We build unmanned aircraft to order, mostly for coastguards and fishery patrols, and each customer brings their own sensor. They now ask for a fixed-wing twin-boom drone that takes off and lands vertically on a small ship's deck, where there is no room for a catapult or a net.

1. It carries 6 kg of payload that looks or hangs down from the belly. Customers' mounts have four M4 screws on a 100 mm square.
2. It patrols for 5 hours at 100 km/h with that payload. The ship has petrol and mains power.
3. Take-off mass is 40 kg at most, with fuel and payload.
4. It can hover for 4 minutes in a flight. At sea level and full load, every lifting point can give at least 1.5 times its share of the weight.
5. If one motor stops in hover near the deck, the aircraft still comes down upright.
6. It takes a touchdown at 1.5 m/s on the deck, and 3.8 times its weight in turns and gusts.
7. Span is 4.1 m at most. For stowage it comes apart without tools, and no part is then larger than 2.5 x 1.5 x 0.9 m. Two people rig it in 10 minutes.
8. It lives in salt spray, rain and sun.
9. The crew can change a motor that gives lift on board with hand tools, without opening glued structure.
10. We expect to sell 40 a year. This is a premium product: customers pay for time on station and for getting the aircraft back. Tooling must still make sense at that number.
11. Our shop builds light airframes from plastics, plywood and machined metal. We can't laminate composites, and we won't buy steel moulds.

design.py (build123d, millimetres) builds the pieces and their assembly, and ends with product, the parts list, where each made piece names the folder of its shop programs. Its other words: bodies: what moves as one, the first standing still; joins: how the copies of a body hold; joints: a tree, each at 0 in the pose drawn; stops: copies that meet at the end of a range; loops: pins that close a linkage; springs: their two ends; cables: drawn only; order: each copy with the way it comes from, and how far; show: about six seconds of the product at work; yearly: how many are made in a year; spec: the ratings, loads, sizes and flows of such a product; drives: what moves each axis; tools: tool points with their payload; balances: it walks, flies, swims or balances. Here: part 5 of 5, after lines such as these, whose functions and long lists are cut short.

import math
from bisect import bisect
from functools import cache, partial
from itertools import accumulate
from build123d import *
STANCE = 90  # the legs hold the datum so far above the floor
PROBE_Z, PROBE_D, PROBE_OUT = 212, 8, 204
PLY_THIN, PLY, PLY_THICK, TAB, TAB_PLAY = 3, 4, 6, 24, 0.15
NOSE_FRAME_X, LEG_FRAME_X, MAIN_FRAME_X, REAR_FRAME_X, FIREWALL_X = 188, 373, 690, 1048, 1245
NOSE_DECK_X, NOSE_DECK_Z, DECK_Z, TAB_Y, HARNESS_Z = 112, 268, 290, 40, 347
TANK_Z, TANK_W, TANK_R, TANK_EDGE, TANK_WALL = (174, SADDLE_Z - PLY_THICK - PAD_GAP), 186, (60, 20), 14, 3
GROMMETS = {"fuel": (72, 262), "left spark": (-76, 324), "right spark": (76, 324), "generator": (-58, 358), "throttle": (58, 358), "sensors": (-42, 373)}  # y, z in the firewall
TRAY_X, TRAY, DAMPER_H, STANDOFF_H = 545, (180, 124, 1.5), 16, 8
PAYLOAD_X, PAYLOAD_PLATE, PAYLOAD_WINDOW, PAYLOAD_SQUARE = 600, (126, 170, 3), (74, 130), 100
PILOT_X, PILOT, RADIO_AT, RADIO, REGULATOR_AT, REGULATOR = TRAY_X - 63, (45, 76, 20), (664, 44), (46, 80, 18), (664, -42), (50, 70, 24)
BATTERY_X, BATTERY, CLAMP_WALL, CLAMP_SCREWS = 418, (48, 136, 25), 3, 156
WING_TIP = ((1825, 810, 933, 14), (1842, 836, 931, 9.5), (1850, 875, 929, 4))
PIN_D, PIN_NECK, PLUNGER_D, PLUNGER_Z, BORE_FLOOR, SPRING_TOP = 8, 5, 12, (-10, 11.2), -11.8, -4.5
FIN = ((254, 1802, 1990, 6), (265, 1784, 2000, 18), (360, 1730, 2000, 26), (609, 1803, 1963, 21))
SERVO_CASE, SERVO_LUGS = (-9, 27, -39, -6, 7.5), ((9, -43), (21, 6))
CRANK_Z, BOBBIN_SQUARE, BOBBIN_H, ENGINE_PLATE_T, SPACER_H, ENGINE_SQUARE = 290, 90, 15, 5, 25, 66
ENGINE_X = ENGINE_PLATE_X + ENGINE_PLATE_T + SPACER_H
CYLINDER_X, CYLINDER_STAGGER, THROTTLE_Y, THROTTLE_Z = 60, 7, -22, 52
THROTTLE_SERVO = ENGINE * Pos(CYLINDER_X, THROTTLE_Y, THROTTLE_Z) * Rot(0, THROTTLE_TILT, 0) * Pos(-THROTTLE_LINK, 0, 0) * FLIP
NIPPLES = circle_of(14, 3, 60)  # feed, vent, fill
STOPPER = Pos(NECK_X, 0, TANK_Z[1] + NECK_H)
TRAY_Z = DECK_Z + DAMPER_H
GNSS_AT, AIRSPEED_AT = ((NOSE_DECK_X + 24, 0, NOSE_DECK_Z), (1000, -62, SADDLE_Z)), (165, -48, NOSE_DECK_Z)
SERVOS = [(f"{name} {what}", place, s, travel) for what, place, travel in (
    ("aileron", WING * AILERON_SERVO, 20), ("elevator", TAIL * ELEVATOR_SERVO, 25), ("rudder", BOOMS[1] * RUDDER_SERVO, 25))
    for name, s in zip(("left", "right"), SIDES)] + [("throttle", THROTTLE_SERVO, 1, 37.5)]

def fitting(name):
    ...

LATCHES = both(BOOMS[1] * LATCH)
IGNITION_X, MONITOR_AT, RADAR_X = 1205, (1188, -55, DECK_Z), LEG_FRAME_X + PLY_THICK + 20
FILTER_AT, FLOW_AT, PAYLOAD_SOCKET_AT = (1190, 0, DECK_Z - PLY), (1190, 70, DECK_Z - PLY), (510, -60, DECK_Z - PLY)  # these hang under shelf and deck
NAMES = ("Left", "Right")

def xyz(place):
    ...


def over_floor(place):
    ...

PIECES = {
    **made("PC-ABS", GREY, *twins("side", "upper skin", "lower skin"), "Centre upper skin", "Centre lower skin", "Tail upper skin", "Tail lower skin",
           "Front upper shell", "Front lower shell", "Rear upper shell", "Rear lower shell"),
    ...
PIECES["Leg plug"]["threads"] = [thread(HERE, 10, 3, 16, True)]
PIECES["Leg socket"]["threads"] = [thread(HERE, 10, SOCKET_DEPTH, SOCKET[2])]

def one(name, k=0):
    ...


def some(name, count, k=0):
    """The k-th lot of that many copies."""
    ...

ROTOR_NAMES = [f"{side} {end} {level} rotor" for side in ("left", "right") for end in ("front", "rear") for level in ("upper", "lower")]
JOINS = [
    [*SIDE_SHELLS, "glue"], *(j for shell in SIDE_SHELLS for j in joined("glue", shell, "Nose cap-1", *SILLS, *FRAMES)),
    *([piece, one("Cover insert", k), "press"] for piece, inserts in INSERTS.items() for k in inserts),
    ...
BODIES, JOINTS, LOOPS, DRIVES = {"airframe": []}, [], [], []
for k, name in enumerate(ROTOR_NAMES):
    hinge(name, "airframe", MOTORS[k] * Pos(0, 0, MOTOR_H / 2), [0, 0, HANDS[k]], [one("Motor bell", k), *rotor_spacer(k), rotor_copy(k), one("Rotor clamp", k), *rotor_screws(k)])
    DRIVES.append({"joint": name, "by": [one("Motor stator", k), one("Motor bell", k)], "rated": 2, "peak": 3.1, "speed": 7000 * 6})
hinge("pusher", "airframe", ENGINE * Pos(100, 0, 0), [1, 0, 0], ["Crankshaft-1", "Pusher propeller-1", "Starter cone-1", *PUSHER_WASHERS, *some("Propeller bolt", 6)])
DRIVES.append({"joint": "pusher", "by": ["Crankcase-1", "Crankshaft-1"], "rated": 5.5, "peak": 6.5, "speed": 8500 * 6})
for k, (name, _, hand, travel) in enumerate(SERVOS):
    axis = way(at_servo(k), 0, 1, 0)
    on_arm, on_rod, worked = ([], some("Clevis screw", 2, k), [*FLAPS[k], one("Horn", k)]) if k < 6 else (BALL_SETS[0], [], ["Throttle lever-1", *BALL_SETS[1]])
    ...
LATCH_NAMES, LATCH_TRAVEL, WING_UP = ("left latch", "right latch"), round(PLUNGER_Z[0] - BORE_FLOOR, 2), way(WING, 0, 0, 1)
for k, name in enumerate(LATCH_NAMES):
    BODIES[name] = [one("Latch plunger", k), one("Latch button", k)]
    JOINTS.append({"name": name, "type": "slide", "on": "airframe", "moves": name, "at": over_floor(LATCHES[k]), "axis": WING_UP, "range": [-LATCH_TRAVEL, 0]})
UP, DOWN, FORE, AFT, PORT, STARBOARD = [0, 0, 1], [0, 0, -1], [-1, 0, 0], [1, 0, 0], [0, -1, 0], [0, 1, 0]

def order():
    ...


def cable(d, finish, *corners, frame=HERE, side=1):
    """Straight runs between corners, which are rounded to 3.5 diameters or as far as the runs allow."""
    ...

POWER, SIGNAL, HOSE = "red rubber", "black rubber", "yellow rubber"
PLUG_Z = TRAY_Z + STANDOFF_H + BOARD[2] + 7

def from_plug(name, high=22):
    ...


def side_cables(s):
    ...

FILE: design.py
def fuselage_cables():
    feed, vent, fill = (STOPPER * p for p in NIPPLES)
    tip = lambda nipple, z: xyz(nipple * Pos(0, 0, z))
    inner = lambda name, depth: xyz(fitting(name) * Pos(0, 0, -depth))
    over_deck = lambda y, wide, z=HARNESS_Z: ((680, y, HARNESS_Z), (930, y, HARNESS_Z), (975, wide, z), (1070, wide, z))  # and round the tank's stopper
    grommet = lambda name, dy=0: [(x, GROMMETS[name][0] + dy, GROMMETS[name][1]) for x in (FIREWALL_X - 18, FIREWALL_X + 22)]
    pilot_top, monitor_top = TRAY_Z + TRAY[2] + PILOT[2], DECK_Z + 14
    into_pilot = lambda x, y, z: ((PILOT_X + x, y, z), (PILOT_X + x, y, pilot_top))
    into_monitor = lambda x, y: ((MONITOR_AT[0] + x, MONITOR_AT[1] + y, 335), (MONITOR_AT[0] + x, MONITOR_AT[1] + y, monitor_top))
    from_nose = lambda y: ((172, -62 + y, 296), (240, -62 + y, 318), (350, -62 + y, 318), (400, -40 + y, 345))  # past the packs
    from_stopper = lambda nipple, y, x: (tip(nipple, 14), tip(nipple, 35), (1060, y, 373), (x, y, 373), (x, y, 262))  # and down through the shelf
    hose_z, (regulator_x, regulator_y), (radio_x, radio_y) = FILTER_AT[2] - 10, REGULATOR_AT, RADIO_AT
    return [
        cable(4, POWER, (BATTERY_X + 14, 46, DECK_Z + BATTERY[2]), (BATTERY_X + 14, 46, 338), (421, 78, 338), inner("main switch", 22)),
        cable(4, POWER, inner("main switch", 22), (450, 78, 316), (500, 50, PLUG_Z + 22), *from_plug("battery")[::-1]),
        cable(4, POWER, (regulator_x - 12, -58, DECK_Z + REGULATOR[2]), (regulator_x - 12, -58, PLUG_Z + 22), (560, -58, PLUG_Z + 22), *from_plug("generator")[::-1]),
        cable(4, POWER, (regulator_x - 6, -13, DECK_Z + REGULATOR[2]), (regulator_x - 6, -13, HARNESS_Z), *over_deck(-13, -31), *grommet("generator"),
              (1300, -46, 356), (1385, -42, 345), (1415, -16, 314), (ENGINE_X + 144, -14, 312)),
        cable(2.5, SIGNAL, *from_plug("throttle", 34), (640, 6, 356), *over_deck(6, 25), *grommet("throttle", 1.1),
              *(xyz(THROTTLE_SERVO * Pos(21, SERVO_CASE[2] - y, 0)) for y in (22, 0))),
        cable(2.5, POWER, *from_plug("ignition", 14), (580, 66, PLUG_Z + 10), inner("ignition switch", 22)),
        cable(2.5, POWER, inner("ignition switch", 22), (610, 66, 330), (640, 30, 358), *over_deck(12, 31), (IGNITION_X - 15, 10, 335), (IGNITION_X - 15, 10, DECK_Z + 22)),
        cable(2.5, POWER, *from_plug("radio", 14), (radio_x - 10, 46, PLUG_Z + 14), (radio_x - 10, 46, DECK_Z + RADIO[2])),
        cable(3, SIGNAL, *from_plug("autopilot", 20), *into_pilot(12, 0, PLUG_Z + 20)),
        cable(2.5, SIGNAL, (radio_x - 10, 56, DECK_Z + RADIO[2]), (radio_x - 10, 56, 360), (520, 56, 360), *into_pilot(10, 26, 350)),
        cable(4, POWER, *from_plug("payload", 16), (550, -80, PLUG_Z + 12), (505, -84, 315), (505, -84, DECK_Z - PLY - 7), (PAYLOAD_SOCKET_AT[0], PAYLOAD_SOCKET_AT[1] - 8, DECK_Z - PLY - 6)),
        cable(2.5, SIGNAL, *from_plug("monitor", 24), *over_deck(-6, -25), *into_monitor(-8, 10)),
        cable(2, SIGNAL, (IGNITION_X - 15, -12, DECK_Z + 22), (IGNITION_X - 15, -12, 335), *into_monitor(8, 10)),
        cable(2, SIGNAL, (FLOW_AT[0] - 13, FLOW_AT[1], hose_z), (1160, 60, hose_z), (1160, 30, hose_z), (1160, 10, 300), (1160, -55, 298), (MONITOR_AT[0] - 15, -55, 298)),
        cable(2, SIGNAL, (IGNITION_X, -12, DECK_Z + 22), (IGNITION_X, -20, 360), *grommet("sensors", 1.2), (1300, -38, 368), (1395, -32, 346), (1412, -3, 324), (ENGINE_X + 129, -3, 324)),
        cable(2, SIGNAL, *into_monitor(8, -8)[::-1], *grommet("sensors", -1.2), (1296, -68, 342), (1311, -90, 318), (1325, -114, 312), (ENGINE_X + CYLINDER_X - CYLINDER_STAGGER - 6, -114, CRANK_Z + 8)),
        cable(2, SIGNAL, *into_monitor(0, 0)[::-1], (1205, 56, 350), *grommet("throttle", -1.3), (1300, 40, 338), (1325, 6, 332), (ENGINE_X + CYLINDER_X - 15, 6, 332)),
        cable(2.5, SIGNAL, (GNSS_AT[0][0], -22, NOSE_DECK_Z + 8), (GNSS_AT[0][0], -40, NOSE_DECK_Z + 10), *from_nose(4), *into_pilot(-12, -10, 345)),
        cable(2.5, SIGNAL, (GNSS_AT[1][0] - 16, GNSS_AT[1][1] + 15, HARNESS_Z - 1), (930, -19, HARNESS_Z), (690, -19, HARNESS_Z), (640, -10, 364), (520, -10, 364), *into_pilot(10, -12, 352)),
        cable(2, SIGNAL, (AIRSPEED_AT[0], AIRSPEED_AT[1] - 9, NOSE_DECK_Z + 7), (AIRSPEED_AT[0], -68, NOSE_DECK_Z + 8), *from_nose(-4), *into_pilot(-12, -24, 345)),
        cable(2.5, SIGNAL, (RADAR_X + 12, -30, 197), (RADAR_X + 12, -50, 197), (445, -80, 225), (470, -80, 260), (470, -80, 318), (PILOT_X - 8, -52, 318), (PILOT_X - 8, -PILOT[1] / 2, 318)),
        cable(4, "white rubber", (62, 0, PROBE_Z), (80, 0, PROBE_Z), (100, -30, 250), (104, -48, NOSE_DECK_Z + 7), (AIRSPEED_AT[0] - 12, -48, NOSE_DECK_Z + 7)),
        cable(5, HOSE, tip(feed, -20), tip(feed, -60), (900, 0, TANK_Z[0] + 8)),  # to the clunk
        cable(5, HOSE, *from_stopper(feed, 8, 1100)[:-1], (1150, -55, 330), (1150, -55, hose_z), (FILTER_AT[0], -55, hose_z), (FILTER_AT[0], -28, hose_z)),
        cable(5, HOSE, (FILTER_AT[0], 28, hose_z), (FILTER_AT[0], FLOW_AT[1] - 10, hose_z)),
        cable(5, HOSE, (FLOW_AT[0] + 13, FLOW_AT[1], hose_z), (FLOW_AT[0] + 21, FLOW_AT[1], hose_z), *grommet("fuel"), (1300, 58, 278), (1308, 52, 336), (ENGINE_X + CYLINDER_X, 52, 336), (ENGINE_X + CYLINDER_X, 24, 336)),
        cable(5, HOSE, *from_stopper(fill, -8, 1118), inner("filler", 36), inner("filler", 16)),
        cable(5, HOSE, *from_stopper(vent, 0, 1140), inner("vent", 36), inner("vent", 16)),
    ]


SPIN = 1440
product = {
    "name": "Hybrid VTOL drone",
    "yearly": 40,
    "pieces": PIECES,
    "bodies": BODIES,
    "joins": JOINS,
    "joints": JOINTS,
    "loops": LOOPS,
    "stops": [{"joint": name, "at": at, "between": [one("Latch plunger", k), other]} for k, name in enumerate(LATCH_NAMES)
              for at, other in ((0, one(f"{NAMES[k]} junction")), (-LATCH_TRAVEL, one("Latch housing", k)))],
    "springs": [{"copy": one("Latch spring", k), "from": ["airframe", over_floor(LATCHES[k] * Pos(0, 0, BORE_FLOOR))], "to": [name, over_floor(LATCHES[k] * Pos(0, 0, SPRING_TOP))]} for k, name in enumerate(LATCH_NAMES)],
    "drives": DRIVES,
    # It needs no ballast: empty, its centre of mass lies near x 847, ahead of the neutral point and of the rotors' centre. The tank lies close behind it, and the full payload brings it to 814
    # The eight rotors lift 775 N at sea level and 637 N at 2000 m, which is 1.6 times the take-off weight of 40 kg
    "tools": [{"on": "Payload plate-1", "at": [PAYLOAD_X, 0, STANCE + DECK_Z - PLY - PAYLOAD_PLATE[2]], "payload_kg": 6}],
    "balances": True,
    # Lift rail, one for each boom: a fused 12S pack in the nose, 44.4 V, 83 A in hover (5000 rpm) and 227 A peak (7000 rpm); two 8 AWG leads run from its plugs through the saddle's
    #   socket and plug to the fuse and main switch on the distribution board; from there a 12 AWG pair with the signal wire to each of four 80 A controllers, and three phase leads
    #   to each motor (2 N m at 45 A, 3.1 N m at 68 A). Pulling the arming plug opens that main switch and cuts the boom's four drives. The packs are charged off the aircraft.
    # Avionics rail: generator and regulator (8.2 V, 25 A), and through the main switch (Switch-1) the six-cell battery, each with a 30 A fuse on the power board.
    #   Each branch has its own fuse: 3 A for each of the seven servos (2 A peak), 7.5 A for the payload's socket, 2 A each for radio, ignition and engine monitor, 0.5 A for the
    #   tip lights and each boom's switch. Two transistors switch the lights and the ignition. Switch-2 lies in the ignition's live lead, and the autopilot can cut that lead on the board: either stops the engine.
    # 5 V rail: the board's regulator, 1 A, fed from both sources through diodes and held up by a capacitor, for the autopilot, which feeds and reads both satellite antennas,
    #   the airspeed sensor and the radar altimeter.
    # Engine: the crank pickup times the ignition unit; the monitor reads its speed, the head sensor and the fuel flow sensor, drives the choke, and reports on the CAN bus.
    # Each side's harness parts at the saddle plug: the CAN bus for the controllers and the pack's current sensor (distribution board), aileron and light (wing plug), rudder, elevator (tail plug).
    #   The wing plug carries the servo's supply, return and signal, and the light's supply and switched return.
    "cables": [*side_cables(-1), *side_cables(1), *fuselage_cables()],
    "order": order(),
    "show": [
        {"move": {f"{name} servo": travel * (-1 if name == "left aileron" else 1) for name, _, _, travel in SERVOS}, "seconds": 0.7},
        {"move": {f"{name} servo": travel * (1 if name == "left aileron" else -1) for name, _, _, travel in SERVOS}, "seconds": 1},
        {"move": {**{f"{name} servo": 0 for name, *_ in SERVOS}, **{name: SPIN for name in ROTOR_NAMES}}, "seconds": 1.5, "steady": True},
        {"move": {**{name: 2 * SPIN for name in ROTOR_NAMES}, "pusher": SPIN, "throttle servo": 30}, "seconds": 1.5, "steady": True},
        {"move": {"pusher": 2 * SPIN, "left elevator servo": 12, "right elevator servo": 12}, "seconds": 1.5, "steady": True},
    ],
    "spec": {"size": [FIN[2][2] + PROBE_OUT, 2 * WING_TIP[-1][0], None], "grams": 28000, "volts": 44.4,
             "hot": {"Crankcase-1": 160, "Muffler-1": 260, "Crankshaft-1": 100, "Generator stator-1": 110, "Carburettor-1": 55, "Throttle lever-1": 50, **dict.fromkeys(some("Plug cap", 2), 100)},
             "loads": [{"on": "Payload plate-1", "newtons": 6 * 9.81 * 3.8, "way": DOWN}, {"on": "Engine plate-1", "newtons": 150, "way": FORE},
                       *({"on": one("Motor foot", m), "newtons": thrust, "way": UP} for m, thrust in enumerate((107, 87)))]},  # payload at 3.8 g; full thrust of the pusher and of one rotor pair
}
